A regional plant-protection service treats paddies, terraces and orchards that tractors can't enter. It needs a six-rotor crop-spraying drone with a 22 L tank, which a crew of two takes to the field in a pickup and flies many short sorties a day. It buys by open tender, and its own depots repair the machines. Spares must therefore fit any machine, and a damaged arm must be exchangeable with hand tools, without soldering or gluing.

The crew lifts the machine out by whatever it can grasp, and one person makes it ready without tools. It works in spray drift, dust and sun, is rinsed after each shift, and carries water-based and oil-based crop chemicals. The service already owns the battery packs, and they must fit.

The maker builds light aircraft and farm equipment. It has machining, sheet-metal, tube and welding shops, plastic printing and assembly, with regular suppliers of castings, forgings, mouldings, extrusions, rubber, springs, circuit boards and coatings. It buys carbon tube but lays up no composites.

| Target or limit | Value |
|---|---|
| Yearly volume | 300 |
| Liquid carried | 22 L, 22 kg |
| Hover with a full tank, one pack | 0.15 h |
| Power drawn in that hover | at most 6.4 kW |
| Spray delivery | at least 5 L/min |
| Distance between outermost nozzles | at least 1.5 m |
| Ready to fly, across the blade tips | at most 3.0 m |
| Packed, propellers fitted | at most 1.3 x 1.3 x 0.7 m |
| Mass with pack, tank empty | at most 32 kg |
| Touchdown with a full tank | 0.5 m/s |
| Battery pack (given) | 51.8 V, 22 Ah, 180 x 240 x 64 mm, 6.4 kg |
| Making ready | one person, no tools |
| Exchange of an arm | hand tools, no solder or adhesive |

**Design reasoning**

**What the full tank asks of each rotor**

I sized the hover for 28 kg with the pack, about 50 kg at take-off: 50 x 9.81 / 6 = 82 N a rotor. As drawn it is nearer 30 kg: 15.2 kg of bought pieces, and about 15 kg of others and cables by volume. That adds 4% to each rotor's load. The motors can give 187 N for a few seconds, and that peak sets the arm loads.

Propeller size follows from power. With 860 mm propellers the ideal hover power is about 620 W a rotor, 3.7 kW in all. At 60% overall efficiency that is 6.2 kW, or 6.6 kW at 52 kg. Ideal power goes as 1/diameter, so 760 mm would need 7.0 kW and fail. A 960 mm propeller still fits the 3.0 m span and saves a tenth, but each arm grows by 100 mm and its root moment with it. So far I keep 860 mm, with the rotors on a 900 mm radius. Neighbouring tips pass 40 mm apart.

Torque goes with thrust. The peak is 8 N·m for 187 N, so hovering takes 82 / 187 x 8 = 3.5 N·m, against the motor's rated 4. Direct drive at about 2,480 rpm suits a flat outrunner of 100 rpm/V and needs no reducer.

**Packing 2.7 m into a pickup**

An arm that folds down would reach 588 mm from its hinge to its lamp, and the hinge is only 521 mm above the ground. The arms therefore swing level, all the same way round, by 114 to 120 degrees, and lie in a ring. Folded, the motors stand about 500 mm apart, so rigid 860 mm propellers would foul each other or stick out. Each blade therefore pivots and stows along its arm.

**A joint that one hand can lock**

At the fold of a side arm the peak moment is 187 N x 0.522 m = 98 N·m. Left to the vertical hinge pin, 26 mm long, that is a couple of at least 3.8 kN on a small pin, and any play would show at the rotor. Instead the two halves meet face to face, and a ribbed collar slides over them and screws on to an M50 x 2 thread. Its lip draws the faces shut, and a full ring carries the bending. At that peak it must pull with at least 98 N·m / 0.0235 m = 4.2 kN, which takes over 20 N·m even at a friction of 0.1 in thread and lip, more than a hand gives, and a collar that works loose lets the arm swing in flight. It therefore needs a fold-out lever, and a catch that keeps the collar from turning back; the lever's length and its room among the folded arms have to be worked out.

Folded, the pin works alone. Two people who lift 30 kg by the pods put 147 N x 0.5 m = 74 N·m on it, so both halves are 7075-T6. The pin is a coiled spring pin, whose friction, about 3 N·m, keeps a folded arm in place at rest. A 1 g jolt on the 0.75 kg motor alone puts 3.7 N·m on it, so the ride needs a strap, which isn't drawn yet.

**Spars, plates and tubes**

Each spar changes from a 46 x 40 mm rectangular root to a 38 mm round spigot. A moulded carbon spar would be lighter, but we lay up no composites. At 1,800 a year I die cast it in A380, on a long core that tapers toward the tip and draws from the root. The bonded seats are then machined. At the root of the spigot, 187 N x 0.596 m = 111 N·m on 3,030 mm³ gives 37 MPa, against a yield of about 160. Fatigue at the hose port underneath has yet to be worked out.

Beyond the fold, a bought carbon tube of 40 x 37 mm is light where mass hurts most. Its stress is 94 N·m / 1,680 mm³ = 56 MPa.

The spar roots sit in extruded sleeves between two 2.5 mm 6061 plates, 46 mm apart. A side arm's 151 N·m becomes 3.1 kN in each plate, and dowels carry it so that it doesn't rest on screw friction.

**Tank below, pack between**

A pack on top of the frame would share the dry bay, which would then be opened wet at every change. I put it in a saddle on the tank, under the frame. There is 72 mm above it, and 25 mm under the radio aerials that hang beside it, so it lifts over the tray's 16 mm lips and slides out sideways. The lips take its push, and the strap only holds it down.

The tank is HDPE, rotationally moulded with a 3.5 mm wall. That suits 300 a year and lets brass inserts be moulded into closed bosses. Tank, liquid, pack and pump weigh about 300 N. Hung from the centre plates they would need brackets round the pack. Instead, four ledges rest on clamps on two rails between the legs, and the load goes up the legs to the diagonal spars. Steel sleeves in the ledges take the bolts' preload.

**Legs for a hard landing**

I allow three times the weight on four feet: 370 N each, 250 mm to the side of the leg's socket. An 18 x 3 mm tube standing alone sees 92.5 N·m / 460 mm³ = 201 MPa, against a yield of about 276. Rails and tank tie the legs together and should lower that. On one skid it doubles, past yield: the tied frame must be calculated for that, and the legs thickened if it fails.

**Spray without a boom**

A boom would be one more thing to fold. Nozzles hang under the two side rotors and the two rear ones, with the outer pair 1,782 mm apart. At 5 L/min each passes 1.25 L/min, which a size 03 flat fan needs about 3.4 bar for. The bought diaphragm pump gives up to 5.5 L/min and 5.8 bar.

**Current and liquid kept apart**

The rotors draw about 120 A in hover and the pump up to 3 A, 123 A in all, or 130 A at 52 kg. Two battery plugs bear 160 A each, and one alone could carry the hover. The controllers are limited to 42 A continuously and 80 A for 10 s. Each arm's leads run inside spar and tube, with two loose turns that give the 50 mm folding takes.

The 8 mm spray hoses climb the legs and enter the spars from below, outside the canopy. A foam bung in each spar, a rubber collar round it and a foam gasket under the canopy shut the bay, and no hose enters it. Beyond the bung, hose and leads share the arm, and the taped plugs must be tried against a leak.

**How the other pieces are made**

- Motor mounts, sleeves, leg brackets and collars are sawn from extrusions, because their sections repeat 1,200 to 1,800 times a year.
- Fold halves are turned and milled. Hubs are milled from flat bar.
- Plates, trays, clips and straps are laser cut, and bent where needed.
- The controller covers are die cast in A380, with cooling fins.
- The canopy is vacuum-formed ABS: one large thin shell, 300 a year.
- Rail tees and nozzle sockets are moulded in glass-filled nylon. The small lead clamp and mast foot are printed in PA12.
- Neck, sump and outlet cap are turned HDPE. Turning gives them true threads; neck and sump are then welded to the tank.

Motors, controllers, blades, pump, nozzles, push-in fittings and electronic modules are bought.

**Building it and mending it**

The frame is built from the floor up: board, spars, upper plate. The undercarriage, with tank and pump, rises into the leg sockets as one unit. Each arm is finished on the bench, its plug is threaded through fold and spar, and the pin is driven in.

To exchange an arm, the depot takes off the canopy, unplugs the arm, cuts the ties of its spray hose, if it has one, frees the hose from its push-in fitting and drives out the pin. Motor and controller are a soldered, potted set and are replaced together. A diagonal spar's leg bracket is bonded in place when the frame is built, which a depot can't repeat without adhesive. Spare diagonal spars therefore come with their leg bracket already bonded, in a jig that copies the lower plate's holes. The bracket's M4 screws pass 4.5 mm holes, with 0.25 mm to spare each way, against about 0.1 mm of error each in jig and plate.

**Check against the brief**

| Target | Verdict |
|---|---|
| 22 L | to be tested by filling |
| 0.15 h hover | 130 A x 0.15 h = 19.5 Ah of 22; to be tested |
| 6.4 kW | missed, 130 A x 51.8 V = 6.7 kW; it must lose at least 2 kg or get propellers of about 920 mm on arms 60 mm longer |
| 5 L/min | to be tested; the pump's 5.5 L/min is its most, and it gives less against pressure; if its curve is under 5 L/min at 3.4 bar, it needs a larger one |
| Nozzles 1.5 m apart | met, 1.78 m |
| 3.0 m across tips | met, 2.66 m |
| Packed size | met, 1.10 x 1.13 x 0.62 m |
| 32 kg | not shown, about 30 kg is too close for an estimate; to be weighed |
| 0.5 m/s touchdown | to be tested |
| Given pack | size met, 1.5 mm play at each side; the service must be asked whether its packs have two QS9 sockets |
| One person, no tools | missed until the collar has its lever and catch: collars and blades move by hand, but a hand-tight collar doesn't hold the joint shut at peak thrust |
| Arm exchange | met from the fold outward; to be tested for a diagonal spar, whose spare comes with its leg bracket bonded in the jig |
| Spares fit any machine | open: the fold's pin holes need a tolerance, and halves of several machines a trial |
| Spray, dust, sun, rinsing, chemicals | missed for oil: feet, spar collars and grommets are EPDM, which swells in mineral oil, and must change to an oil-resistant rubber such as HNBR; the rest to be tested |
| 300 a year | met by the processes chosen |

**What I accept**

- Aluminium spars and plates weigh more than carbon ones.
- The folded arms overlap, so they must be opened in turn, each partly before its neighbour goes all the way.
- The motors hover at 88% of rated torque, 91% at 52 kg.
- There is no stop button. The motors stop on disarming or loss of signal, and pulling the battery plugs isolates everything. In flight, though, a lost signal would drop up to 52 kg on whoever is below, so the flight controller must still be set to return and land before it stops them.

**What comes next**

The model that follows doesn't have the collar's lever and catch, the strap for the folded arms or the oil-resistant rubber yet, and all four steps hold up its release.

1. Rework the collar and load an arm to its peak.
2. Try a lost signal over empty ground.
3. Build the jig and exchange a diagonal spar with hand tools.
4. Bring the hover under 6.4 kW.

design.py (build123d, millimetres) builds the pieces and their assembly, and ends with product, the parts list, where each made piece names the folder of its shop programs. Its other words: bodies: what moves as one, the first standing still; joins: how the copies of a body hold; joints: a tree, each at 0 in the pose drawn; stops: copies that meet at the end of a range; cables: drawn only; order: each copy with the way it comes from, and how far; show: about six seconds of the product at work; carries: the load of its use; yearly: how many are made in a year; spec: the ratings, loads, sizes and flows of such a product; drives: what moves each axis; tools: tool points with their payload; balances: it walks, flies, swims or balances. Part 1 of 4:

FILE: design.py
"""The filler end (-Y) is the front."""

import collections
import functools
import math

from build123d import *


# ---- Layout. Arms count anticlockwise from +X; arms 1 and 4 are the side arms.
ARMS = range(6)
SIDE_ARMS, CORNER_ARMS, SPRAY_ARMS, DRY_ARMS = (0, 3), (1, 2, 4, 5), (0, 1, 2, 3), (4, 5)
ROTOR_R, ARM_Z = 900, 521
SIDE_FOLD_R, CORNER_FOLD_R = 378, 398
FOLD_R = [SIDE_FOLD_R if k in SIDE_ARMS else CORNER_FOLD_R for k in ARMS]
FOLD_LIMIT = (114.9, 118.4, 120, 114.9, 118.5, 120)  # where an arm meets the next fold, or its own shoulder
FOLDED = (114, 116, 116, 114, 118, 119.5)
CLEAR, CLOSE = {3: 3.4, 4: 4.5, 5: 5.5, 6: 6.6}, {3: 3.1, 4: 4.1}  # holes that pass a screw, and holes that locate on a screw or dowel
PITCH = {3: 0.5, 4: 0.7, 5: 0.8, 6: 1.0}
GRIP, RUBBER_GRIP = 0.08, 0.3  # interference of what is pushed into plastic, and of rubber
GLUE, RAW_GLUE = 0.1, 0.15  # bond lines in a machined seat, and in a raw tube or extrusion
GROMMET_FLANGE = (1.5, 1)  # how far it stands out, and its thickness

# ---- Centre frame
PLATE_T, SLEEVE_W, SLEEVE_H, SLEEVE_L = 2.5, 63, 46, 56
SLEEVE_X, SLEEVE_WALL, SLEEVE_LUG, WINDOW_LEAD_IN = 2, 1.9, 9, 0.5
SLEEVE_SCREW_X, SCREW_Y, SLEEVE_PIN_X, DOWEL_D, DOWEL_L, DOWEL_PRESS = (8, 48), 27.5, 28, 4, 12, 0.01
FLOOR_Z, DECK_Z = ARM_Z - SLEEVE_H / 2, ARM_Z + SLEEVE_H / 2
BRACKET_R, BRACKET_L, BRACKET_GROOVES, BRACKET_GROOVE, BRACKET_THREAD = 184, 26, (9, 17), (2.5, 1), 11
FLANK_SCREW_X, FLANK_SCREW_Z, FLANK_SCREW_TIP = (6, 21.5), -12, 23
DECK_PLAN = [(0, 128), (30, 128), (43, 141), (100, 108), (96, 88), (96, 52), (121, 36), (121, 0)]
HATCH, HATCH_Y, MODULE_PAD = (112, 98, 12), 12, 3
LEAD_D, LEAD_X, LEAD_SLOT, LEAD_SLOT_Y, LEAD_PAD_Y, LEAD_PAD_HOLE = 8.5, (6, 18), (58, 18), 152, 26, 6
LEAD_CLAMP, LEAD_CLAMP_SOLE, LEAD_CLAMP_FOOT, LEAD_CLAMP_SCREW_X, LEAD_SQUEEZE = (62, 8, 12), 3, 38, 27, 0.8
WIRE_D, WIRE_HOLE, WIRE_HOLES = 3.5, 14, [(104, -61), (-100, 57), (-117, 68)]
AERIALS, AERIAL_D, AERIAL_L, SMA_THREAD, SMA_HOLE, SMA_FLATS, COAX_D = [(112, 62), (-112, -62)], 10, 44, (6.35, 25.4 / 36), 6.5, 8, 2
BREATHER_XY, BREATHER_HOLE, BREATHER = (0, -150), 5, (12, 0.3)
GASKET_FREE, GASKET_GAP, GASKET_W, ROOT_COLLAR_WALL, ROOT_COLLAR_L, ROOT_COLLAR_STRETCH = 1.5, 1, 4, 3, 20, 1.5  # foam gaskets, and the rubber round each spar
BOARD_SIZE, BOARD_Y, BOARD_T, BOARD_LIFT, SPACER_X, SPACER_Y = (96, 96, 8), 8, 2.5, 15, 42, (-34, 26)
SOCKETS = [(40, 6, 0), (34, 40, 90), (-34, 40, 90), (-40, 6, 180), (-34, -22, 270), (34, -22, 270)]  # x, y, and the way the leads leave
XT90, SOCKET_H, PLUG_H, PLUG_L, PLUG_NOSE, PLUG_BOOT, LEAD_PITCH, SOCKET_PIN_HOLE = (21, 10), 13, 11, 22, 9, 10, 11, 3.8
MINUS, PLUS, SIGNAL = 1, -1, 0  # where a pole lies along Y in a keyed plug: minus is on the chamfered side
LOOM = [(MINUS, 4.5), (PLUS, 4.5), (SIGNAL, 2.5)]  # an arm's leads and their diameters
HEADER_XY, PUMP_OUTLET, MODULE_OUTLET = (0, -5), (-14, -33), (14, -33)
QS9, MAIN_PLUG_L, MAIN_NOSE, MAIN_PITCH = (30, 15), 28, 14, 15

# ---- Canopy: a quarter of its plan, and the height of its crown at CROWN_X for each y
CANOPY_Z, CANOPY_WALL, CANOPY_DRAFT, CANOPY_CORNER, CANOPY_EDGE = FLOOR_Z + GASKET_GAP, 2, 3, 20, 10
CANOPY_PLAN = [(0, 181), (66, 174), (142, 98), (142, 74), (134, 57), (134, 0)]
CROWN_X = (0, 32, 52, 70, 85, 102, 124, 156)
CROWN = {0: (586, 588, 593, 598, 591, 571, 557, 556),
         60: (583, 585, 590, 594, 587, 570, 560, 560),
         110: (576, 577, 581, 584, 578, 567, 563, 563),
         150: (567, 568, 570, 571, 568, 563, 561, 560),
         196: (554, 554, 554, 554, 554, 554, 554, 554)}
CANOPY_SCREW_ALONG, CANOPY_SCREW_UP, CANOPY_SCREW_HOLE, CANOPY_WASHER, NOTCH_GRIP = 88, 16, 4, (6.5, 3, 1), 0.5
CLIP_T, CLIP_W, CLIP_FOOT, CLIP_H, CLIP_HOLE = 3, 12, 22, 24, 15

# ---- Spar: rows of x, width, height, corner radius
SPAR_L, SPAR_TO_FOLD, SPIGOT_D, SPIGOT_L, SPAR_DRAFT = 284, 318, 38, 40, 1
SPAR_W, SPAR_H, SPAR_CORNER, SPAR_LEAD_IN, ROOT_L = 46, 40, 6, 0.6, 130
SPAR_TAPER = [(ROOT_L, SPAR_W, SPAR_H, SPAR_CORNER), (160, 45, 40, 8), (205, 42, 40, 14), (SPAR_L - SPIGOT_L, 40, 40, 19.5)]
SPAR_ROOM = [(0, 42, 36, 4), (ROOT_L, 39.2, 33.3, 4), (205, 34.6, 31.8, 11), (SPAR_L - SPIGOT_L, 30.9, 30.9, 15), (SPAR_L, 30, 30, 14.6)]
SPAR_PORT_X, SPAR_PORT_WALL, DRAIN_X, DRAIN_D, BUNG_X, BUNG_T, LOOM_Z = 150, 3.6, 136, 4, 125, 5, 11

# ---- Fold, measured from the joint face
TUBE_D, TUBE_WALL, FOLD_SLEEVE_D, NOSE_D = 40, 1.5, 44, 47
BASE_L, BASE_RING, BASE_THREAD = 74, (46, 38), (17.5, 27.5)
HEAD_L, HEAD_FLANGE, HEAD_SEAT = 84, 18, 22
THREAD_D, THREAD_P = 50, 2
FLANK_UNDER, CREST_UNDER = 0.2, 0.1  # the base's thread is cut to class 6e, as room for the anodising
PIN_Y, PIN_D, PIN_L, KNUCKLE_R, LUG_HALF, FORK_PLAY = 15, 6, 26, 6, 8.5, 0.1
PIN_FREE, PIN_STRIP = 6.2, 0.67
WAY, WAY_Y, WAY_L, PLUG_ROOM_D, MOUTH_CHAMFER = (25, 26, 7), -4.5, 21, 36, 1.5  # the way for the loom, beside the knuckles
FORK_RELIEF_Y, LUG_RELIEF_Y, RELIEF_R = 8, 4.5, 3.5
COLLAR_L, COLLAR_D, COLLAR_RIB_D, COLLAR_RIBS, COLLAR_RIB_W, COLLAR_END = 49, 53.5, 57, 12, 6, 6
COLLAR_LIP, COLLAR_THREAD_L, COLLAR_RELIEF, COLLAR_PLAY, COLLAR_BACK = 6, 10, (50.4, 4), 0.3, 18.5
COLLAR_LEAD_IN = 1  # the cone that leads the bore on to the fixed nose
ORING_CORD, ORING_GROOVE = 1.5, (46.5, 2)
COLLAR_TRAVEL = COLLAR_BACK + COLLAR_L - COLLAR_LIP - HEAD_FLANGE
BASE_SCREW_X, STOP_SCREW_X, FOLD_SCREW_UP = (-68, -58), [COLLAR_BACK + COLLAR_L + 2.9 + x for x in (0, 9)], 15
RELIEF_DEPTH = (NOSE_D / 2 - PIN_Y) * math.tan(math.radians(max(FOLD_LIMIT) / 2))  # the shoulders meet at the end of the fold

# ---- Pod, measured from where the rotor axis meets the tube's
TUBE_END, HOSE_PORT_X, HOSE_HOLE, HOSE_PORT_WALL, CLOCK_SCREW_X = 46, 38, 11, 5.8, 8.5
PORT_X, WIRE_PORT, PORT_DEPTH, POD_PLUG_X, POD_PLUG_Z, WRAP_T, WRAP_END = -138, (56, 14), 5.6, -182, 2, 0.6, 2.5
SLACK_R, SLACK_X, SLACK_PITCH, SLACK_TURNS = 12, 90, 80, 2
MOUNT_X, MOUNT_D, MOUNT_TOP, MOUNT_FLANGE, MOUNT_WEB = (-48, 30), 46, 25, (64, 3), 24
MOUNT_SLIT, MOUNT_LUG, MOUNT_FOOT, FOOT_Z = 2, 7, (39, 4), -39
PINCH_X, PINCH_Z, WINDOW_X, WINDOW, SCALLOP, HEEL_R = (-35, -9, 17), -28.5, (-29, -4, 21), (20, 11), (14, 22), 5.5
MOTOR_SCREWS = [(x, y) for x in (-22, 22) for y in (-27.5, 27.5)]
MOTOR_D, MOTOR_BASE_H, BELL_D, MOTOR_H, PILOT_D, PILOT_H = 111, 20, 109, 42, 8, 14
STATOR_D, STATOR_Z, STATOR_H, SLOTS, POLES, SHAFT_D, BEARING, BEARING_Z = 100, 22, 10, 36, 42, 12, (28, 8), (4, 24)
COVER_X, COVER_W, COVER_Z, COVER_WALL, COVER_EAR, TRAY_T, CONTROLLER_Z = (-175, -59), 48, 22, 2, 7, 2, 27
COVER_ROWS = [(22, -175, -59, 48), (36, -174.3, -59.7, 46.6), (46, -170, -72, 31)]  # z, x from, x to, width
HUMP_ROWS, COVER_SHOULDER = [(44, -170, -121, 31), (53, -164, -130, 22)], COVER_ROWS[1][0]
STRAP_X, STRAP_Y, STRAP_END, STRAP_W, STRAP_T = -168, 28.5, 33.5, 12, 1.5
FIN, FIN_PITCH, ROOF_FINS, REAR_FINS = (1.6, 1.5), 4.2, 6, 4
COVER_PAD, COVER_POST, PHASE_NOTCH, BOOT_FLANGE, MOTOR_PORT, PHASE_Z, PHASE_D, PHASE_PITCH = 7, 17.6, (16, 12), 2, (16, 3.2, 10), 31, 3.5, 4.2
COVER_SCREW, COVER_SEAT, COVER_RIDGE = (-66, 18), 6.2, (-165, -76, 20.5, 42.5)  # the ridge: x from, x to, y, top
CLINCH_HOLE, CLINCH_SHANK, CLINCH_HEAD = 4.2, (4.25, 1.4), (6.4, 2)
HOLDER_X, HOLDER_D, HOLDER_BORE, HOLDER_SCREW_X = (31, 53), 46, 35, 39
LAMP_D, LAMP_T, LAMP_X, LAMP_PADS, LENS_D, LENS_L, LENS_WALL, LENS_FLUTES = 40, 1.6, 48, 12, 42, 16, 2.5, 12

# ---- Propeller, 860 mm, blades stowed along the arm
PIVOT_X, HUB_W, HUB_T, HUB_EAR, HUB_GAP, HUB_PILLAR, HUB_CAP_T = 36, 22, 9, (30, 42, 5), 13.3, (15, 24.8), 4
HUB_SCREWS = [(x, y) for x in (-9, 9) for y in (-15.5, 15.5)]
BUSH_D, BUSH_BORE, BUSH_CHAMFER, BLADE_ROOT_T, WASHER = 10, 6.1, 0.3, 10, (20, 1)
SPRING, SPRING_ROOM, SPRING_SET = (18, 10.5, 0.8), HUB_GAP - BLADE_ROOT_T - 2 * WASHER[1], 0.2
BLADE_ROWS = [(34, 10, 21, 4, 8, 0), (70, 18, 50, 16, 7.5, 0), (106, 23, 75, 18, 7, 1), (145, 23, 73, 15, 6, 2), (195, 21, 64, 12, 5.5, 3), (250, 18, 55, 10, 4.5, 5),
              (305, 14, 45, 8, 3.5, 7), (355, 10, 35, 7, 2.8, 9), (380, 7, 28, 6, 2.2, 10), (394, 2, 18, 6, 1.6, 10)]  # x, leading edge, chord, pitch, thickness, rise

# ---- Nozzles
NOZZLE_X, NOZZLE_SCREW_Y, SOCKET_FLANGE, SOCKET_L, SOCKET_D, STEM_SEAT = -9, 15, (39, 4), 66, 20, 26
STEM_D, STEM_WALL, STEM_END, NOZZLE_L, NOZZLE_CAP_L, NOZZLE_LUG = 14, 1.5, -190, 34, 25, (11.2, 7, 9)
CONNECTOR_Z, CONNECTOR_L, CONNECTOR_STOP, COLLET_L, TAIL_D, TAIL_BORE, TAIL_BEND, STEM_SLOT = -72, 30, 2, 3, 6, 4, 33, (20, 7, 19)
BARB_L, BARB_D, FERRULE = 12, 4.6, (7.4, 9)

# ---- Landing gear
LEG_D, LEG_WALL, SKID_WALL, LEG_R, LEG_BEND, LEG_TOP, KNEE_Z = 18, 3, 2, 198, 60, 492, 440
SKID_X, SKID_Z, SKID_CORNER_Y, SKID_HALF = 335, 16, 378, 254
LEG_SOCKET_D, LEG_SOCKET_L, LEG_SOCKET_WAY, LEG_FLANGE_T, LEG_BOLT_Z = 24, 35, 14, 9, 482
LEG_PLAY, JAW_LUG, JAW_SLIT, JAW_CUT, JAW_SCREW = 0.1, (18, 22), 5, (18, 1.5), (17, -27)
LEG_SEAT, BOLT_DOWN = FLOOR_Z - PLATE_T - LEG_TOP, LEG_BOLT_Z - FLOOR_Z + PLATE_T
FOOT_L, FOOT_D, FOOT_BORE, JOINER_L, JOINER_RING, JOINER_BORE = 38, 32, 17.2, 50, 2, 6
RAIL_D, RAIL_WALL, RAIL_Z, RAIL_SHORT = 20, 1.5, 250, 15
TEE_LEG, TEE_RAIL, TEE_WALL, TEE_GAP, TEE_BOSS, TEE_PEG, TEE_PEG_X = (-22, 24), 42, 3, 0.3, (8, 6.5), 5, 26
CLAMP_Y, CLAMP_W, CLAMP_D, CLAMP_PINCH, CLAMP_LUG, CLAMP_SLIT = 65, 12, 27, 18, 6, 2
CAP_GROOVE, CAP_GROOVE_END, CAP_GROOVE_ARC = (2, 1), 5, 45  # width and depth; the radius with which it runs out, and how far it goes round each way
CLAMP_REACH, CLAMP_TAB, CLAMP_TAB_L = 33, 8, 41
TIE_GAP, TIE_Z, TIE_Y, TIE_UNDER, TEE_UNDER, RAIL_TEE_Y, TEE_ARM, HOSE_DROP = 4.3, (378, 288), 150, 34, 24, 15, 20, 19

# ---- Tank: the profiles are those of its core, TANK_ROUND inside the skin
TANK_WALL, TANK_ROUND, TANK_BAR = 3.5, 22, 0.1
TANK_FRONT = [(45, 120), (126, 172), (168, 246), (168, 271), (146, 348)]
TANK_SIDE = [(-35, 120), (-178, 263), (-178, 298), (-150, 348), (172, 348), (200, 296), (200, 246), (55, 120)]
TANK_CORNERS = [(110, 58, 74), (256, 280, 312), (356, 246, 268)]  # z, and where the corner faces meet the middle plane, front and rear
SADDLE_Z, SADDLE_L, SADDLE_ROUND, TANK_BLEND, TANK_BOTTOM = 356, 254, 8, 6, TANK_FRONT[0][1] - TANK_ROUND
LEDGE_T, RECESS_W, RECESS_ROUND, POCKET_W, LEDGE_SLEEVE, LEDGE_WASHER = 20, 26, 3, 34, (10, 6.4), (18, 6.4, 1.6)
FURROW_UP, FURROW_L, FURROW_W, FURROW_DEPTH = 98, 104, 20, 5
CAP_TOP, NECK_LEAN, NECK_D, NECK_PITCH, CAP_RELIEF = (-261, 413), 19, 102, 3, (102.4, 6)
SPOUT_D, SPOUT_L, SPOUT_ROUND, SPOUT_ROOT = 107, 70, 4, (-115, 246)
CAP_H, CAP_T, CAP_D, CAP_RIBS, GASKET_T, GASKET_SET, VENT_Y, VENT_D, VENT_TURN = 27, 2.5, 108, 20, 2, 1.7, 32, 10, -20
SUMP_Y, SUMP_D, SUMP_Z, OUTLET_D, OUTLET_DEPTH, OUTLET_FLOOR = 8, 50, 80, 61, 17, 8
OUTLET_FLUTES, FLUTE_D, FLUTE_DEPTH, FLUTE_L = 12, 10, 2, 18
SUMP_PITCH, OUTLET_RELIEF, STRAINER_D, STRAINER_RIM, STRAINER_SEAT = 2, (50.6, 4), 30, 38, 2
ELBOW_RING, ELBOW_GROOVE, SEAL_LAND, MOUTH_DEPTH = (15, 1.5), (2, 1.15), 1.5, 2
Fitting = collections.namedtuple("Fitting", "d pitch thread_l flange length pilot bore")
NECK_FITTING, SUMP_FITTING = Fitting(NECK_D, NECK_PITCH, 17.5, 104, 25.5, 94, 88), Fitting(SUMP_D, SUMP_PITCH, 11.5, 60, TANK_BOTTOM - SUMP_Z, 40, 34)
ELBOW_THREAD, ELBOW_DROP, ELBOW_TURN, HOSE_D, FEED_D, FEED_BEND, FEED_RISE = (14, 1.5), 21, 142, 8, 12, 100, 12
INSERT_D, INSERT_L, INSERT_THREAD, INSERT_WAIST, INSERT_ROUND, BOSS_BLEND = 10, 12, 10, (7.6, 6, 8), 2, 1.5
PUMP_UP, PUMP_HOLES, PUMP_BAR = 92, (56, 50), 5.8
BATTERY, POST_X, POST_Y, POST_H, POST_D, POST_FOOT = (180, 240, 64), 150, 20, 10, 10, 20
CRADLE_T, CRADLE_PLAY, CRADLE_LIP, CRADLE_LIP_L, CRADLE_SCREW, CRADLE_EAR = 1.5, 1.5, 16, (112, 150), (100, 74), (10, 12)
CRADLE_HOLE, CRADLE_WASHER = 8, (15, 5.3, 2)  # the holes take 3 mm of error in the pitch of the moulded-in inserts
PAD, PAD_WINDOW, PAD_T = (160, 220, 10), (110, 170, 10), 2
MAST_FOOT, MAST_LEAN, MAST_D, MAST_L, MAST_TIP, ANTENNA_D = (150, -61), 28, 6, 83, (4.5, 23), 54
MAST_SOLE, MAST_BOSS, MAST_SCREW_Y, MAST_TAB = (32, 16, 8), 13, 10, (11, 24)

ABOVE = (Align.CENTER, Align.CENTER, Align.MIN)
BELOW = (Align.CENTER, Align.CENTER, Align.MAX)
SIGNS = (-1, 1)
CORNERS = [(1, 1), (-1, 1), (-1, -1), (1, -1)]


def sin(degrees):
    return math.sin(math.radians(degrees))


def cos(degrees):
    return math.cos(math.radians(degrees))


def tan(degrees):
    return math.tan(math.radians(degrees))


def polar(r, angle):
    return r * cos(angle), r * sin(angle)


def at(frame, x=0.0, y=0.0, z=0.0):
    """A point of a frame, in the frame's parent."""
    return (frame * Pos(x, y, z)).position


def way(frame, x=0.0, y=0.0, z=0.0):
    """A direction of a frame, in the frame's parent."""
    return (at(frame, x, y, z) - frame.position).normalized()


def facing(origin, z_dir, x_dir=None):
    return Plane(origin=origin, x_dir=x_dir, z_dir=z_dir).location


def all_round(quarter):
    """An outline from its quarter, which runs from the Y axis to the X axis."""
    half = quarter[:-1] + [(x, -y) for x, y in quarter[-2::-1]]
    return half + [(-x, y) for x, y in half[-2:0:-1]]


def section(points, plane=Plane.XY, radius=0.0):
    """A polygon on a plane, its corners rounded."""
    with BuildSketch(plane) as outline:
        with BuildLine():
            Polyline(*points, close=True)
        make_face()
        if radius:
            corners = [v for v in outline.vertices() if not straight_at(points, (v.X, v.Y))]
            fillet(corners, radius)
    return outline.sketch


def straight_at(points, point):
    k = min(range(len(points)), key=lambda i: math.dist(points[i], point))
    a, b, c = points[k - 1], points[k], points[(k + 1) % len(points)]
    return abs(math.dist(a, b) + math.dist(b, c) - math.dist(a, c)) < 1e-6


def turned(profile):
    """The body that a profile of (radius, z) sweeps about Z."""
    with BuildPart() as body:
        revolve(section(profile, Plane.XZ), Axis.Z)
    return body.part


def turned_x(profile):
    """The body that a profile of (x, diameter) sweeps about X."""
    with BuildPart() as body:
        revolve(section([(x, -d / 2) for x, d in profile]), Axis.X)
    return body.part


def rod(start, direction, d, length):
    return Solid.make_cylinder(d / 2, length, Plane(origin=start, z_dir=direction))


def block(x, y, z):
    """A box between pairs of coordinates."""
    return Solid.make_box(abs(x[1] - x[0]), abs(y[1] - y[0]), abs(z[1] - z[0]), Plane((min(x), min(y), min(z))))


def blind_thread(start, direction, d, depth):
    """A tapped blind hole, with the tap drill's run-on and point."""
    core, deep = (d - PITCH[d]) / 2, depth + 3 * PITCH[d]
    return turned([(0, 0), (d / 2, 0), (d / 2, depth), (core, depth), (core, deep), (0, deep + 0.6 * core)]).moved(facing(start, direction))


def tube(d, wall, length):
    with BuildPart() as part:
        with BuildSketch():
            Circle(d / 2)
            Circle(d / 2 - wall, mode=Mode.SUBTRACT)
        extrude(amount=length)
    return part.part


# ---- Frames of the arms
SPAR = [Rot(0, 0, 60 * k) * Pos(0, 0, ARM_Z) for k in ARMS]
ROOT = [SPAR[k] * Pos(FOLD_R[k] - SPAR_TO_FOLD, 0, 0) for k in ARMS]
FOLD = [SPAR[k] * Pos(FOLD_R[k], 0, 0) for k in ARMS]
ARM = [FOLD[k] * Pos(0, PIN_Y, 0) * Rot(0, 0, FOLDED[k]) * Pos(0, -PIN_Y, 0) for k in ARMS]
POD = [ARM[k] * Pos(ROTOR_R - FOLD_R[k], 0, 0) for k in ARMS]
MOTOR = [POD[k] * Pos(0, 0, MOUNT_TOP) for k in ARMS]
HUB = [MOTOR[k] * Pos(0, 0, MOTOR_H) * Rot(0, 0, 90) for k in ARMS]
MAST = Pos(-1, 0, 4) * Rot(0, MAST_LEAN, 0)
UPSIDE_DOWN, ALONG_X = Rot(180, 0, 0), Rot(0, 90, 0)
FOLD_SCREWS = Rot(FOLD_SCREW_UP - 90, 0, 0)  # Z points out of the flank on the pin's side

# ---- Frames of the landing gear; the leg at +X +Y stands for all four
LEG_XY = polar(LEG_R, 60)
KNEE, HEEL = Vector(*LEG_XY, KNEE_Z), Vector(SKID_X, SKID_CORNER_Y, SKID_Z)
LEG_UP = (KNEE - HEEL).normalized()
TEE_AT = HEEL + LEG_UP * ((RAIL_Z - SKID_Z) / LEG_UP.Z)
TEE_ANGLE = LEG_UP.get_angle(Vector(0, -1, 0))


def in_corner(v, sx, sy):
    return Vector(sx * v.X, sy * v.Y, v.Z)


TEE = [facing(in_corner(TEE_AT, sx, sy), in_corner(LEG_UP, sx, sy).cross(Vector(0, -sy, 0)), in_corner(LEG_UP, sx, sy)) for sx, sy in CORNERS]
TEE_SCREWS = [(-15, -14), (17, -14), *[(32 * cos(TEE_ANGLE) - s * 15 * sin(TEE_ANGLE), 32 * sin(TEE_ANGLE) + s * 15 * cos(TEE_ANGLE)) for s in SIGNS]]
# A tank clamp has X outward, Y up and Z along the rail. A ledge of the tank lies on its tab; there X is outward and Z up.
CLAMP = [facing((sx * TEE_AT.X, sy * CLAMP_Y, RAIL_Z), (0, -sx, 0), (sx, 0, 0)) for sx, sy in CORNERS]
LEDGE = [c * Pos(-CLAMP_REACH, CLAMP_TAB / 2, 0) * Rot(-90, 0, 0) for c in CLAMP]

# ---- Frames on the tank
CAP = Pos(0, *CAP_TOP) * Rot(NECK_LEAN, 0, 0)
NECK = CAP * Pos(0, 0, -CAP_T - GASKET_SET)
OUTLET = Pos(0, SUMP_Y, SUMP_Z - GASKET_SET)
ELBOW = OUTLET * Pos(0, 0, -OUTLET_FLOOR) * Rot(0, 0, ELBOW_TURN)
FEED = [Vector(14, 0, -ELBOW_DROP), Vector(35, 0, -ELBOW_DROP), Vector(35 + FEED_BEND * sin(FEED_RISE), 0, FEED_BEND * (1 - cos(FEED_RISE)) - ELBOW_DROP)]
METER = Pos(FEED[2]) * Rot(0, 90 - FEED_RISE, 0) * Pos(0, 0, 4)


def tank_face(a, b, up):
    """A frame on the skin over the side profile's edge from corner a to corner b, so far along it. Z points out."""
    start, end = Vector(0, *TANK_SIDE[a]), Vector(0, *TANK_SIDE[b])
    along = (end - start).normalized()
    out = Vector(0, along.Z, -along.Y) * math.copysign(1, start.Y)
    return facing(start + along * up + out * TANK_ROUND, out, (1, 0, 0))


PUMP = tank_face(7, 6, PUMP_UP)
PUMP_SCREWS = [PUMP * Pos(sx * PUMP_HOLES[0] / 2, sy * PUMP_HOLES[1] / 2, 0) for sx, sy in CORNERS]
POST_SEATS = [Pos(s * POST_X, POST_Y, SADDLE_Z) for s in SIGNS]
CRADLE_HOLES = [(sx * CRADLE_SCREW[0], sy * CRADLE_SCREW[1]) for sx, sy in CORNERS]
SPARE_SEATS = [seat for s in SIGNS for seat in (tank_face(0, 1, 90) * Pos(s * 37, 0, 0), tank_face(0, 1, 140) * Pos(s * 37, 0, 0), tank_face(2, 3, 48) * Pos(s * 84, 0, 0),
                                                Pos(s * 55, TANK_SIDE[3][0], TANK_SIDE[3][1] + TANK_ROUND))]
INSERTS = POST_SEATS + [Pos(x, y, SADDLE_Z) for x, y in CRADLE_HOLES] + PUMP_SCREWS + SPARE_SEATS


# ================================================================ Canopy and centre frame

def canopy_plan(inset, z=0.0):
    with BuildSketch(Plane.XY.offset(z)) as plan:
        add(section(all_round(CANOPY_PLAN), radius=CANOPY_CORNER))
        if inset:
            offset(amount=-inset)
    return plan.sketch


def crown_section(y, inset):
    half = list(zip(CROWN_X, CROWN[abs(y)]))
    points = [Vector(-x, y, z) for x, z in half[:0:-1]] + [Vector(x, y, z) for x, z in half]
    steps = [p.X for p in points]
    skin = Edge.make_spline(points, parameters=steps)
    sunk = [p + skin.tangent_at(p).cross(Vector(0, -inset, 0)) for p in points]
    feet = [Vector(p.X, y, CANOPY_Z - 30) for p in (sunk[-1], sunk[0])]
    return Face(Wire([Edge.make_spline(sunk, parameters=steps), *Wire.make_polygon([sunk[-1], *feet, sunk[0]], close=False).edges()]))


@functools.cache
def canopy_body(inset=0.0, below=0.0):
    """The canopy as a solid, so far inside its skin, and carried on below its rim."""
    high, lean = 110, tan(CANOPY_DRAFT)
    with BuildPart() as body:
        loft([canopy_plan(inset - below * lean, CANOPY_Z - below), canopy_plan(inset + high * lean, CANOPY_Z + high)], ruled=True)
        loft([crown_section(y, inset) for y in sorted({s * y for y in CROWN for s in SIGNS})], mode=Mode.INTERSECT)
        fillet(body.faces().sort_by(Axis.Z)[-1].edges(), CANOPY_EDGE - inset)
    return body.part


def canopy_screw_frames():
    """Where the four screws meet the outside of the skirt: Z outward, X level."""
    a, b = Vector(*CANOPY_PLAN[1]), Vector(*CANOPY_PLAN[2])
    along = (b - a).normalized()
    out = Vector(-along.Y, along.X, 0)
    point = a + along * CANOPY_SCREW_ALONG - out * (CANOPY_SCREW_UP * tan(CANOPY_DRAFT)) + Vector(0, 0, CANOPY_Z + CANOPY_SCREW_UP)
    normal = out * cos(CANOPY_DRAFT) + Vector(0, 0, sin(CANOPY_DRAFT))
    return [facing(in_corner(point, *c), in_corner(normal, *c), Vector(0, 0, 1).cross(in_corner(out, *c))) for c in CORNERS]


CANOPY_SCREWS = canopy_screw_frames()
CLIP_UP = (CANOPY_SCREWS[0] * Pos(0, 0, -CANOPY_WALL)).position.Z - FLOOR_Z
# A canopy clip has X outward; its origin is where its outer faces would meet.
CLIP = [facing(at(f, 0, -CLIP_UP / cos(CANOPY_DRAFT), -CANOPY_WALL), (0, 0, 1), way(f, 1).cross(Vector(0, 0, 1))) for f in CANOPY_SCREWS]
# The skirt crosses each spar on a rubber collar, which begins at this radius. Its notch grips the collar: half its width, and its top over the spar's axis.
ROOT_COLLAR_R = [SIDE_FOLD_R - SPAR_TO_FOLD + SLEEVE_X + SLEEVE_L if k in SIDE_ARMS else BRACKET_R - ROOT_COLLAR_L for k in ARMS]
NOTCH_HALF, NOTCH_TOP = (size / 2 + ROOT_COLLAR_WALL - NOTCH_GRIP for size in (SPAR_W, SPAR_H))


def make_canopy():
    with BuildPart() as canopy:
        add(canopy_body())
        add(canopy_body(CANOPY_WALL, 5), mode=Mode.SUBTRACT)
        for spar, r in zip(SPAR, ROOT_COLLAR_R):
            add(block((r - 5, r + ROOT_COLLAR_L + 5), (-NOTCH_HALF, NOTCH_HALF), (-40, NOTCH_TOP)).moved(spar), mode=Mode.SUBTRACT)
        with Locations(*CANOPY_SCREWS):
            Cylinder(CANOPY_SCREW_HOLE / 2, 10, mode=Mode.SUBTRACT)
    return canopy.part


def make_canopy_gasket():
    """A strip of closed-cell foam, stuck on the floor and joined to a ring. It runs under the canopy's rim and under the spars' collars, and is squeezed by a third."""
    with BuildPart() as gasket:
        with BuildSketch():
            add(canopy_plan(0))
            add(canopy_plan(GASKET_W), mode=Mode.SUBTRACT)
        extrude(amount=GASKET_FREE, dir=(0, 0, 1))
    return gasket.part


def root_collar_body():
    half, top = SPAR_W / 2 + ROOT_COLLAR_WALL, SPAR_H / 2 + ROOT_COLLAR_WALL
    return block((0, ROOT_COLLAR_L), (-half, half), (CANOPY_Z - ARM_Z, top))


def make_root_collar():
    """Stretched by 3% over a spar's root, and drawn at its free size. It stands on the canopy's gasket and fills the notch in the skirt."""
    with BuildPart() as collar:
        add(root_collar_body())
        extrude(Plane.YZ * rounded(SPAR_W - ROOT_COLLAR_STRETCH, SPAR_H - ROOT_COLLAR_STRETCH, SPAR_CORNER - ROOT_COLLAR_STRETCH / 2), ROOT_COLLAR_L, mode=Mode.SUBTRACT)
    return collar.part


# ================================================================ Tank

@functools.cache
def tank_core():
    with BuildPart() as core:
        extrude(section(TANK_FRONT + [(-x, z) for x, z in TANK_FRONT[::-1]], Plane.XZ), 250, both=True)
        extrude(section(TANK_SIDE, Plane.YZ), 250, both=True, mode=Mode.INTERSECT)
        diamonds = [section([(0, -front), ((front + rear) / 2, (rear - front) / 2), (0, rear), (-(front + rear) / 2, (rear - front) / 2)], Plane.XY.offset(z)) for z, front, rear in TANK_CORNERS]
        loft(diamonds, ruled=True, mode=Mode.INTERSECT)
    return core.part


def spout_body(inset):
    r, end = SPOUT_D / 2 - inset, NECK * Pos(0, 0, -NECK_FITTING.length - inset)
    with BuildPart() as body:
        with Locations(end):
            Cylinder(r, SPOUT_L - NECK_FITTING.length - inset, align=BELOW)
        fillet(body.faces().sort_by(Axis.Z)[-1].edges(), max(SPOUT_ROUND - inset, BOSS_BLEND))
        loft([Face(Wire.make_circle(r, Plane(f))) for f in (NECK * Pos(0, 0, -SPOUT_L), Pos(0, *SPOUT_ROOT) * Rot(NECK_LEAN, 0, 0))], ruled=True)
    return body.part


def recess(wide, inset):
    """What an upright recess takes from the tank's side: it stands on z = 0 round a bolt, and is open toward +X."""
    with BuildPart() as room:
        with BuildSketch(Plane.XY.offset(-inset)):
            with Locations((wide, 0)):
                SlotCenterToCenter(2 * wide, wide + 2 * inset)
        extrude(amount=120)
        fillet(room.edges().group_by(Axis.Z)[0], RECESS_ROUND + inset)
    return room.part


def furrow(inset):
    """What the furrow takes from a face that lies in z = 0; it runs along Y."""
    grow = 2 * inset * tan(22.5)
    with BuildPart() as room:
        with BuildSketch(Plane.XY.offset(-FURROW_DEPTH - inset)):
            SlotOverall(FURROW_L + grow, FURROW_W + grow, rotation=90)
        extrude(amount=FURROW_DEPTH + 2, taper=-45)
    return room.part


@functools.cache
def tank_body(inset=0.0):
    """The tank as a closed solid, so far inside its skin."""
    flank = inset * tan(22.5)
    with BuildPart() as body:
        add(tank_core())
        offset(amount=TANK_ROUND - inset, kind=Kind.ARC)
        # saddle for the battery
        half, floor = SADDLE_L / 2 + flank, SADDLE_Z - inset
        extrude(section([(-half, floor), (half, floor), (half + 30, floor + 30), (-half - 30, floor + 30)], Plane.YZ, SADDLE_ROUND + inset), 200, both=True, mode=Mode.SUBTRACT)
        fillet(body.edges(Select.NEW), SADDLE_ROUND - inset)
        # four ledges, each between a recess for its bolt and a pocket for the clamp's tab
        add([recess(RECESS_W, inset).moved(ledge * Pos(0, 0, LEDGE_T)) for ledge in LEDGE], mode=Mode.SUBTRACT)
        fillet(body.edges(Select.NEW), TANK_BLEND - inset)
        add([recess(POCKET_W, inset).moved(ledge * UPSIDE_DOWN) for ledge in LEDGE], mode=Mode.SUBTRACT)
        fillet(body.edges(Select.NEW), TANK_BLEND - inset)
        # furrow down the front slope
        add(furrow(inset).moved(tank_face(0, 1, FURROW_UP)), mode=Mode.SUBTRACT)
        fillet(body.edges(Select.NEW), TANK_BLEND - inset)
        # spout for the filler neck
        add(spout_body(inset))
        fillet(body.edges(Select.NEW), TANK_BLEND + inset)
    return body.part


def insert_body():
    """The plastic flows into an insert's waist, which anchors it; the tank's skin is at z = 0."""
    r, (waist, upper, lower) = INSERT_D / 2, INSERT_WAIST
    with BuildPart() as body:
        add(turned([(0, 0), (r, 0), (r, -upper), (waist / 2, -upper), (waist / 2, -lower), (r, -lower), (r, -INSERT_L), (0, -INSERT_L)]))
        fillet(body.edges().group_by(Axis.Z)[0], INSERT_ROUND)
    return body.part


def tank_cores():
    """The room of the inserts and the ledges' sleeves, which stand in the mould."""
    return [insert_body().moved(seat) for seat in INSERTS] + [rod(at(ledge), (0, 0, 1), LEDGE_SLEEVE[0], LEDGE_T) for ledge in LEDGE]


def tank_room():
    """The wall runs unbroken round every insert and sleeve, so that none is wetted."""
    with BuildPart() as boss:
        Cylinder(INSERT_D / 2 + TANK_WALL, INSERT_L + TANK_WALL, align=BELOW)
        fillet(boss.edges().group_by(Axis.Z)[0], INSERT_ROUND + TANK_WALL)
    with BuildPart() as room:
        add(tank_body(TANK_WALL))
        add([boss.part.moved(seat) for seat in INSERTS], mode=Mode.SUBTRACT)
        fillet(room.edges(Select.NEW), BOSS_BLEND)
        add([rod(at(ledge), (0, 0, 1), LEDGE_SLEEVE[0] + 2 * TANK_WALL, LEDGE_T) for ledge in LEDGE], mode=Mode.SUBTRACT)
    return room.part


def make_tank():
    with BuildPart() as tank:
        add(tank_body())
        add(tank_room(), mode=Mode.SUBTRACT)
        add(tank_cores(), mode=Mode.SUBTRACT)
        with Locations(NECK * Pos(0, 0, -NECK_FITTING.length)):
            Cylinder(NECK_FITTING.pilot / 2, 12, mode=Mode.SUBTRACT)
        with Locations((0, SUMP_Y, TANK_BOTTOM)):
            Cylinder(SUMP_FITTING.pilot / 2, 12, mode=Mode.SUBTRACT)
    return tank.part


def make_cap():
    """Filler cap, its top at z = 0. The gasket lies in the relief behind its M102 x 3 thread."""
    with BuildPart() as cap:
        add(cap_body())
        with Locations((0, 0, -CAP_T)):
            Cylinder(NECK_D / 2, CAP_H, align=BELOW, mode=Mode.SUBTRACT)
            Cylinder(CAP_RELIEF[0] / 2, CAP_RELIEF[1], align=BELOW, mode=Mode.SUBTRACT)
        with Locations((0, VENT_Y)):
            Hole(VENT_D / 2)
    return cap.part


def cap_body():
    r = CAP_D / 2
    with BuildPart() as body:
        add(turned([(0, 0), (r - 8, 0), (r - 7, 1), (r - 3, 1), (r - 0.5, -1.5), (r, -CAP_H + 3), (r + 1.8, -CAP_H + 2.5), (r + 1.8, -CAP_H), (0, -CAP_H)]))
        with PolarLocations(r - 1.2, CAP_RIBS):
            with Locations((0, 0, -CAP_H + 2)):
                Cone(2.7, 1.7, CAP_H - 6, align=ABOVE)
    return body.part


def ring(outside, inside, thick):
    return tube(outside, (outside - inside) / 2, thick)


def oring(bore, cord):
    with BuildPart() as part:
        Torus((bore + cord) / 2, cord / 2)
    return part.part


def grommet(length, wide, thick, bores=(), corner=0.0, lining=False):
    """Sits in an opening of that size in a wall so thick, which stands on z = 0, with a flange on each side. It closes round its leads (x, diameter), or only lines the opening."""
    def outline(grow, z=0.0):
        with BuildSketch(Plane.XY.offset(z)) as opening:
            if corner:
                RectangleRounded(length + 2 * grow, wide + 2 * grow, corner + grow)
            elif length > wide:
                SlotOverall(length + 2 * grow, wide + 2 * grow)
            else:
                Circle(wide / 2 + grow)
        return opening.sketch
    out, high = GROMMET_FLANGE
    with BuildPart() as part:
        extrude(outline(out), -high)
        extrude(outline(RUBBER_GRIP / 2), thick)
        extrude(outline(out, thick), high, taper=30)
        for x, d in bores:
            with Locations((x, 0)):
                Hole(d / 2)
        if lining:
            extrude(outline(-1), thick + high, both=True, mode=Mode.SUBTRACT)
        elif length == wide and wide - max([d for _, d in bores], default=0) > 5:  # hollow behind a diaphragm, so that the upper flange can fold in
            extrude(outline(-1.5, 0.5), thick + high, mode=Mode.SUBTRACT)
    return part.part


def make_cap_gasket():
    return ring(CAP_RELIEF[0] + 0.2, NECK_FITTING.bore + 1, GASKET_T)


def make_outlet_gasket():
    return ring(OUTLET_RELIEF[0] + 0.2, SUMP_FITTING.bore + 1, GASKET_T)


def make_vent():
    with BuildPart() as vent:
        Cylinder(11, 4, align=ABOVE)
        fillet(vent.edges().group_by(Axis.Z)[-1], 1.5)
        with Locations((-11, 4)):
            Cylinder(6, 2, align=ABOVE)
        Cylinder((VENT_D + RUBBER_GRIP) / 2, 8, align=BELOW)
        with Locations((0, 0, -CAP_T)):  # the barb behind the cap
            Cone(VENT_D / 2, VENT_D / 2 + 0.7, 3, align=BELOW)
        Hole(1)
    return vent.part


def fitting_outside(f):
    """(z, diameter) from a fitting's mouth to the end of its pilot."""
    lead, shoulder, end = 0.65 * f.pitch, f.thread_l + 2 * f.pitch, f.length + TANK_WALL
    return [(0, f.d - 2 * lead), (lead, f.d), (f.thread_l, f.d), (f.thread_l, f.d - 2 * lead), (shoulder, f.d - 2 * lead), (shoulder, f.flange), (f.length, f.flange),
            (f.length, f.pilot), (end - 0.5, f.pilot), (end, f.pilot - 1)]


def fitting_mouth(f):
    """(z, diameter) of the countersink that leaves a narrow land, so that a hand's torque squeezes the gasket."""
    return [(0, fitting_outside(f)[0][1] - 2 * SEAL_LAND), (MOUTH_DEPTH, f.bore)]


def fitting(f):
    """A threaded spin-weld fitting; its pilot stands in the tank's wall."""
    return turned([*[(d / 2, z) for z, d in fitting_mouth(f)[::-1] + fitting_outside(f)], (f.bore / 2, f.length + TANK_WALL)])


def make_filler_neck():
    return fitting(NECK_FITTING)  # welded on, not moulded with the tank


def make_sump():
    return fitting(SUMP_FITTING)


FLUTE_R = (OUTLET_D + FLUTE_D) / 2 - FLUTE_DEPTH


def make_outlet_cap():
    """Its floor at z = 0, fluted for a wet hand. Threads: M50 x 2 for the sump, M14 x 1.5 for the elbow."""
    r, bore, seat, relief = OUTLET_D / 2, SUMP_D / 2, STRAINER_RIM / 2, OUTLET_RELIEF[0] / 2
    with BuildPart() as cap:
        add(turned([(ELBOW_THREAD[0] / 2, -OUTLET_FLOOR), (r - 2, -OUTLET_FLOOR), (r, 2 - OUTLET_FLOOR), (r, OUTLET_DEPTH - 1), (r - 1, OUTLET_DEPTH), (bore, OUTLET_DEPTH),
                    (bore, OUTLET_RELIEF[1]), (relief, OUTLET_RELIEF[1]), (relief, 0), (seat, 0), (seat, -STRAINER_SEAT), (ELBOW_THREAD[0] / 2, -STRAINER_SEAT)]))
        with Locations((0, 0, -OUTLET_FLOOR)):
            with PolarLocations(FLUTE_R, OUTLET_FLUTES):
                Cylinder(FLUTE_D / 2, FLUTE_L, align=ABOVE, mode=Mode.SUBTRACT)
    return cap.part


def make_strainer():
    """Its rim lies in the cap's floor, under the gasket. The mesh over its slots isn't drawn"""
    r, rim = STRAINER_D / 2, STRAINER_RIM / 2 - 0.15
    with BuildPart() as strainer:
        add(turned([(r - 2, -STRAINER_SEAT), (rim, -STRAINER_SEAT), (rim, 0), (r, 0), (r, 4), (r - 3, 36), (0, 36), (0, 35), (r - 4, 35), (r - 2, 4)]))
        with Locations((0, 0, 19)):
            with PolarLocations(r - 2, 8):
                Box(8, 2, 24, mode=Mode.SUBTRACT)
    return strainer.part


def make_elbow():
    with BuildPart() as elbow:
        Cylinder(ELBOW_THREAD[0] / 2, 6, align=ABOVE)
        with BuildSketch():
            RegularPolygon(12, 6)
        extrude(amount=-7)
        Cylinder(9, ELBOW_DROP, align=BELOW)
        with Locations((0, 0, -ELBOW_DROP)):
            Sphere(9.5)
        add(rod((0, 0, -ELBOW_DROP), (1, 0, 0), 18.4, 12))
        add(rod((12, 0, -ELBOW_DROP), (1, 0, 0), 21, 18))
        add(ring(ELBOW_RING[0] + 2 * ELBOW_GROOVE[0], ELBOW_RING[0], ELBOW_GROOVE[1]).moved(UPSIDE_DOWN), mode=Mode.SUBTRACT)
        add(rod((0, 0, 6), (0, 0, -1), 9, ELBOW_DROP + 9), mode=Mode.SUBTRACT)
        add(rod((0, 0, -ELBOW_DROP), (1, 0, 0), 8, 14), mode=Mode.SUBTRACT)
        add(rod(FEED[0], (1, 0, 0), FEED_D - GRIP, 16), mode=Mode.SUBTRACT)
    return elbow.part


def make_elbow_oring():
    return oring(*ELBOW_RING)


def make_collet():
    return ring(19, FEED_D, 3)


def make_feed_tube():
    """From its seat in the elbow, in the elbow's frame; it curves up to the flow meter."""
    with BuildPart() as feed:
        with BuildLine() as path:
            Line(FEED[0], FEED[1])
            TangentArc(FEED[1], FEED[2], tangent=(1, 0, 0))
            Line(FEED[2], at(METER, 0, 0, 12))
        with BuildSketch(Plane(origin=FEED[0], z_dir=(1, 0, 0))):
            Circle(FEED_D / 2)
            Circle(FEED_D / 2 - 2, mode=Mode.SUBTRACT)
        sweep(path=path.line)
    return feed.part


def make_flow_meter():
    """Along Z from its inlet."""
    seat = (FEED_D - GRIP) / 2
    with BuildPart() as meter:
        add(turned([(seat, 0), (8, 0), (8, 16), (6.5, 16), (6.5, 48), (8, 48), (8, 66), (4, 66), (4, 12), (seat, 12)]))
        add(rod((9, 0, 32), (-1, 0, 0), 28, 22))
        add(rod((0, 0, 32), (-1, 0, 0), 9, 20))
        add(rod((0, 0, 12), (0, 0, 1), 8, 60), mode=Mode.SUBTRACT)
    return meter.part


def make_pump():
    """On its bracket at z = 0, with the head toward -Y and a port on each side of it."""
    with BuildPart() as pump:
        with BuildSketch():
            RectangleRounded(PUMP_HOLES[0] + 12, PUMP_HOLES[1] + 12, 6)
            with GridLocations(*PUMP_HOLES, 2, 2):
                Circle(CLEAR[6] / 2, mode=Mode.SUBTRACT)
        extrude(amount=2)
        with Locations((0, -18, 2)):
            Box(44, 46, 38, align=ABOVE)
        with Locations((0, 20, 2)):
            Cylinder(21, 54, align=ABOVE)
        fillet(pump.edges().group_by(Axis.Z)[-1], 3)
        add(rod((-42, -10, 24), (1, 0, 0), 15, 84))
        for s in SIGNS:
            add(rod((42 * s, -10, 24), (-s, 0, 0), HOSE_D, 16), mode=Mode.SUBTRACT)
    return pump.part


def make_insert():
    """Knurled, and closed at its inner end."""
    with BuildPart() as insert:
        add(insert_body())
        Hole(2.5, INSERT_THREAD)
    return insert.part


def make_ledge_sleeve():
    """Takes the bolt's preload off the plastic."""
    return ring(*LEDGE_SLEEVE, LEDGE_T)


def make_ledge_washer():
    return ring(*LEDGE_WASHER)


CRADLE_HALF = [size / 2 + CRADLE_PLAY for size in BATTERY[:2]]

def cradle_floor(reach):
    """The tray's floor with its four ears. Each lip's root stands so far beyond where its bend begins."""
    (x, y), (side, end), (out, half) = [h - CRADLE_T for h in CRADLE_HALF], [length / 2 for length in CRADLE_LIP_L], CRADLE_EAR
    ear_x, ear_y, relief = CRADLE_SCREW[0] + out, CRADLE_SCREW[1], 2 * CRADLE_T
    quarter = [(0, y + reach), (end, y + reach), (end, y - relief), (x - relief, y - relief), (x - relief, ear_y + half), (ear_x, ear_y + half), (ear_x, ear_y - half),
               (x - relief, ear_y - half), (x - relief, side), (x + reach, side), (x + reach, 0)]
    with BuildSketch() as floor:
        add(section(all_round(quarter)))
        fillet([v for v in floor.vertices() if abs(v.X) > ear_x - 1 and abs(v.Y) > side + 1], 4)
        RectangleRounded(*PAD_WINDOW, mode=Mode.SUBTRACT)
        with Locations(*CRADLE_HOLES):
            Circle(CRADLE_HOLE / 2, mode=Mode.SUBTRACT)
    return floor.sketch


def make_battery_tray():
    """Four lips centre the pack and take its push in every level direction, so the strap need only be snug."""
    t = CRADLE_T
    with BuildPart() as tray:
        extrude(cradle_floor(0), t, (0, 0, 1))
        for half, length, turn in zip(CRADLE_HALF, CRADLE_LIP_L, (0, 90)):
            with BuildSketch(Plane.XZ, mode=Mode.PRIVATE) as profile:
                with BuildLine():
                    CenterArc((half - t, 2 * t), t, 270, 90)
                    CenterArc((half - t, 2 * t), 2 * t, 270, 90)
                    Polyline((half, 2 * t), (half, CRADLE_LIP), (half + t, CRADLE_LIP), (half + t, 2 * t))
                    Line((half - t, 0), (half - t, t))
                make_face()
            lip = extrude(profile.sketch, length / 2, both=True, mode=Mode.PRIVATE)
            with PolarLocations(0, 2, turn):
                add(lip)
    return tray.part


def make_tray_washer():
    return ring(*CRADLE_WASHER)


def make_battery_pad():
    with BuildPart() as pad:
        with BuildSketch():
            RectangleRounded(*PAD)
            RectangleRounded(*PAD_WINDOW, mode=Mode.SUBTRACT)
        extrude(amount=PAD_T)
    return pad.part


def make_battery():
    with BuildPart() as battery:
        Box(*BATTERY, align=ABOVE)
        fillet(battery.edges(), 10)
    return battery.part


def make_battery_strap():
    """Webbing with its buckle; z = 0 on the posts."""
    top, edge, end = CRADLE_T + PAD_T + BATTERY[2] - POST_H, BATTERY[0] / 2 - 3, POST_X - 9
    under = [(POST_X + 8, 0), (end, 0), (edge, top)]
    over = [(edge + 0.7, top + 1.8), (end + 0.7, 1.8), (POST_X + 8, 1.8)]
    with BuildPart() as strap:
        extrude(section(under + [(-x, z) for x, z in (over + under)[::-1]] + over, Plane.XZ), 12.5, both=True)
        with Locations((40, 0, top + 1)):
            Box(34, 31, 6, align=ABOVE)
        with GridLocations(2 * POST_X, 0, 2, 1):
            Hole(CLEAR[5] / 2)
    return strap.part


def standoff(across, high, d):
    with BuildPart() as part:
        with BuildSketch():
            RegularPolygon(across / 2, 6, major_radius=False)
        extrude(amount=high)
        Hole(d / 2)
    return part.part


POST_OUTSIDE = [(POST_H, POST_D - 0.6), (POST_H - 0.3, POST_D), (4, POST_D), (1.5, POST_FOOT), (0, POST_FOOT)]


def make_strap_post():
    """Stands on a moulded-in insert, lower than the tray's lips."""
    return turned([(CLEAR[5] / 2, POST_H), *[(d / 2, z) for z, d in POST_OUTSIDE], (CLEAR[5] / 2, 0)])


def make_spacer():
    return standoff(5.5, BOARD_LIFT, 3)


# ================================================================ Centre frame

def spar_xy(k, r, t):
    point = at(SPAR[k], r, t)
    return point.X, point.Y


SLEEVE_HOLES = [spar_xy(k, FOLD_R[k] - SPAR_TO_FOLD + SLEEVE_X + x, s * SCREW_Y) for k in ARMS for x in SLEEVE_SCREW_X for s in SIGNS]
BRACKET_HOLES = [spar_xy(k, LEG_R, s * SCREW_Y) for k in CORNER_ARMS for s in SIGNS]
DOWEL_HOLES = [spar_xy(k, FOLD_R[k] - SPAR_TO_FOLD + SLEEVE_X + SLEEVE_PIN_X, s * SCREW_Y) for k in ARMS for s in SIGNS]
SPACER_HOLES = [(s * SPACER_X, y) for y in SPACER_Y for s in SIGNS]
CLIP_HOLES = [tuple(at(f, -CLIP_HOLE))[:2] for f in CLIP]
MAST_HOLES = [(MAST_FOOT[0], MAST_FOOT[1] + s * MAST_SCREW_Y) for s in SIGNS]
SADDLE_HOLES = [(s * LEAD_CLAMP_FOOT, LEAD_SLOT_Y) for s in SIGNS]


def lower_plate_blank():
    """The floor reaches out under the canopy's rim, with a tab under each leg bracket and one for the mast."""
    (x, y), (beyond, half) = MAST_FOOT, MAST_TAB
    tabs = [section([spar_xy(k, r, t) for r, t in ((140, -34), (212, -34), (212, 34), (140, 34))], radius=4) for k in CORNER_ARMS]
    tabs.append(section([(120, y - half), (x + beyond, y - half), (x + beyond, y + half), (120, y + half)], radius=4))
    rim = canopy_plan(0).wire()
    with BuildSketch() as blank:
        add([Face(rim), *tabs])
        fillet([v for v in blank.vertices() if rim.distance_to(v) < 0.01 and any(tab.wire().distance_to(v) < 0.01 for tab in tabs)], 3)
        with Locations((0, LEAD_SLOT_Y)):
            SlotOverall(*LEAD_SLOT, mode=Mode.SUBTRACT)
        for holes, d in ((SLEEVE_HOLES + BRACKET_HOLES, CLEAR[4]), (SPACER_HOLES + CLIP_HOLES + MAST_HOLES + SADDLE_HOLES, CLEAR[3]), (WIRE_HOLES, WIRE_HOLE), (AERIALS, SMA_HOLE),
                         ([BREATHER_XY], BREATHER_HOLE)):
            with Locations(*holes):
                Circle(d / 2, mode=Mode.SUBTRACT)
    return blank.sketch


def upper_plate_blank():
    """Every plug and fuse of the power board lies under the hatch."""
    with BuildSketch() as blank:
        add(section(all_round(DECK_PLAN), radius=6))
        with Locations((0, HATCH_Y)):
            RectangleRounded(*HATCH, mode=Mode.SUBTRACT)
        with Locations(*SLEEVE_HOLES):
            Circle(CLEAR[4] / 2, mode=Mode.SUBTRACT)
    return blank.sketch


def frame_plate(blank):
    with BuildPart() as plate:
        extrude(blank, PLATE_T, (0, 0, 1))
        with Locations(*DOWEL_HOLES):
            Hole(CLOSE[DOWEL_D] / 2)
    return plate.part


def make_lower_plate():
    return frame_plate(lower_plate_blank())


def make_upper_plate():
    return frame_plate(upper_plate_blank())


# The plugs pass the bare openings of the floor; the split grommets go in afterwards.
def make_lead_grommet():
    return grommet(*LEAD_SLOT, PLATE_T, [(s * x, LEAD_D) for x in LEAD_X for s in SIGNS])


def make_wire_grommet():
    return grommet(WIRE_HOLE, WIRE_HOLE, PLATE_T, [(0, WIRE_D)])


def lead_clamp_half(side):
    """Half of the clamp round the battery leads, on that side of y = 0. The halves meet when the leads' jackets are squeezed by LEAD_SQUEEZE."""
    long, thick, high = LEAD_CLAMP
    with BuildPart() as half:
        add(block((-long / 2, long / 2), (0, side * thick), (LEAD_CLAMP_SOLE, LEAD_CLAMP_SOLE + high)))
        with Locations(*[(s * x, 0, LEAD_CLAMP_SOLE) for x in LEAD_X for s in SIGNS]):
            add(turned([(0, 0), (LEAD_D / 2 + 0.5, 0), *[((LEAD_D - LEAD_SQUEEZE) / 2, z) for z in (1, high - 1)], (LEAD_D / 2 + 0.5, high), (0, high)]), mode=Mode.SUBTRACT)
        for s in SIGNS:
            add(rod((s * LEAD_CLAMP_SCREW_X, 0, LEAD_CLAMP_SOLE + high / 2), (0, side, 0), 3.2 if side > 0 else 2.4, thick), mode=Mode.SUBTRACT)
    return half.part


def make_lead_saddle():
    """Bridges the grommet on two feet, and takes the pull on the battery leads into the floor."""
    long, thick, high = LEAD_CLAMP
    with BuildPart() as saddle:
        add(lead_clamp_half(-1))
        for s in SIGNS:
            add(block((s * long / 2, s * (LEAD_CLAMP_FOOT + 5)), (-thick, 5), (0, LEAD_CLAMP_SOLE + high)))
            add(block((s * long / 2, s * (long / 2 + 0.5)), (0, 5), (0, LEAD_CLAMP_SOLE + high)), mode=Mode.SUBTRACT)
        with GridLocations(2 * LEAD_CLAMP_FOOT, 0, 2, 1):
            Hole(1.2)
    return saddle.part


def make_lead_bar():
    return lead_clamp_half(1)


def make_breather():
    """Lets the barometer feel the air outside, and keeps spray out."""
    with BuildPart() as breather:
        Cylinder(BREATHER[0] / 2, BREATHER[1], align=ABOVE)
    return breather.part


SMA_L, SMA_NUT, SMA_BARREL, SMA_IN_AERIAL = 10, 2, 10, 5


def make_aerial_socket():
    """SMA bulkhead socket, 1/4-36 UNS; its hexagon bears on z = 0."""
    with BuildPart() as socket:
        add(standoff(SMA_FLATS, 2, COAX_D))
        add(ring(4, COAX_D, SMA_BARREL))
        Cylinder(SMA_THREAD[0] / 2, SMA_L, align=BELOW)
    return socket.part


def make_aerial_nut():
    return standoff(SMA_FLATS, SMA_NUT, SMA_THREAD[0])


def make_aerial():
    """A sleeved dipole along Z, from its SMA plug."""
    r, thread = AERIAL_D / 2, SMA_THREAD[0] / 2
    with BuildPart() as aerial:
        add(turned([(0, SMA_IN_AERIAL), (thread, SMA_IN_AERIAL), (thread, 0), (r, 0), (r, 10), (r - 1, AERIAL_L), (0, AERIAL_L)]))
        fillet(aerial.edges().filter_by(GeomType.CIRCLE).sort_by(Axis.Z)[-1], 3)
    return aerial.part


def make_hatch_trim():
    return grommet(*HATCH[:2], PLATE_T, corner=HATCH[2], lining=True)


SLEEVE_WAIST = SPAR_W / 2 + GLUE + SLEEVE_WALL


def spar_window(grow=0.0):
    return rounded(SPAR_W + 2 * (GLUE + grow), SPAR_H + 2 * (GLUE + grow), SPAR_CORNER + GLUE + grow)


def spar_seat(length):
    """The milled window for a spar's root, with a lead-in at its outer end."""
    with BuildPart() as seat:
        extrude(Plane.YZ * spar_window(), length)
        extrude(Plane.YZ.offset(length) * spar_window(WINDOW_LEAD_IN), -WINDOW_LEAD_IN, taper=45)
    return seat.part


def sleeve_outline():
    w, h, waist = SLEEVE_W / 2, SLEEVE_H / 2, SLEEVE_WAIST
    return section(all_round([(0, h), (w, h), (w, h - SLEEVE_LUG), (waist, h - SLEEVE_LUG), (waist, 0)]), radius=0.4)


def make_root_sleeve():
    """Bonded on its spar, where two screws through its waist place and lock it. Dowels take the arm's moment into the plates."""
    with BuildPart() as sleeve:
        extrude(Plane.YZ * sleeve_outline(), SLEEVE_L, (1, 0, 0))
        add(spar_seat(SLEEVE_L), mode=Mode.SUBTRACT)
        with Locations(*[(x, s * SCREW_Y) for x in SLEEVE_SCREW_X for s in SIGNS]):
            Hole(2)
        with Locations(*[(SLEEVE_PIN_X, s * SCREW_Y) for s in SIGNS]):
            Hole((DOWEL_D - DOWEL_PRESS) / 2)
        add(rod((SLEEVE_PIN_X, -SLEEVE_W, 0), (0, 1, 0), CLOSE[4], 2 * SLEEVE_W), mode=Mode.SUBTRACT)
    return sleeve.part


def make_dowel():
    with BuildPart() as dowel:
        Cylinder(DOWEL_D / 2, DOWEL_L, align=ABOVE)
        chamfer(dowel.edges().filter_by(GeomType.CIRCLE), 0.4)
    return dowel.part


def bracket_outline():
    return rounded(SLEEVE_W, SLEEVE_H, 1.5)
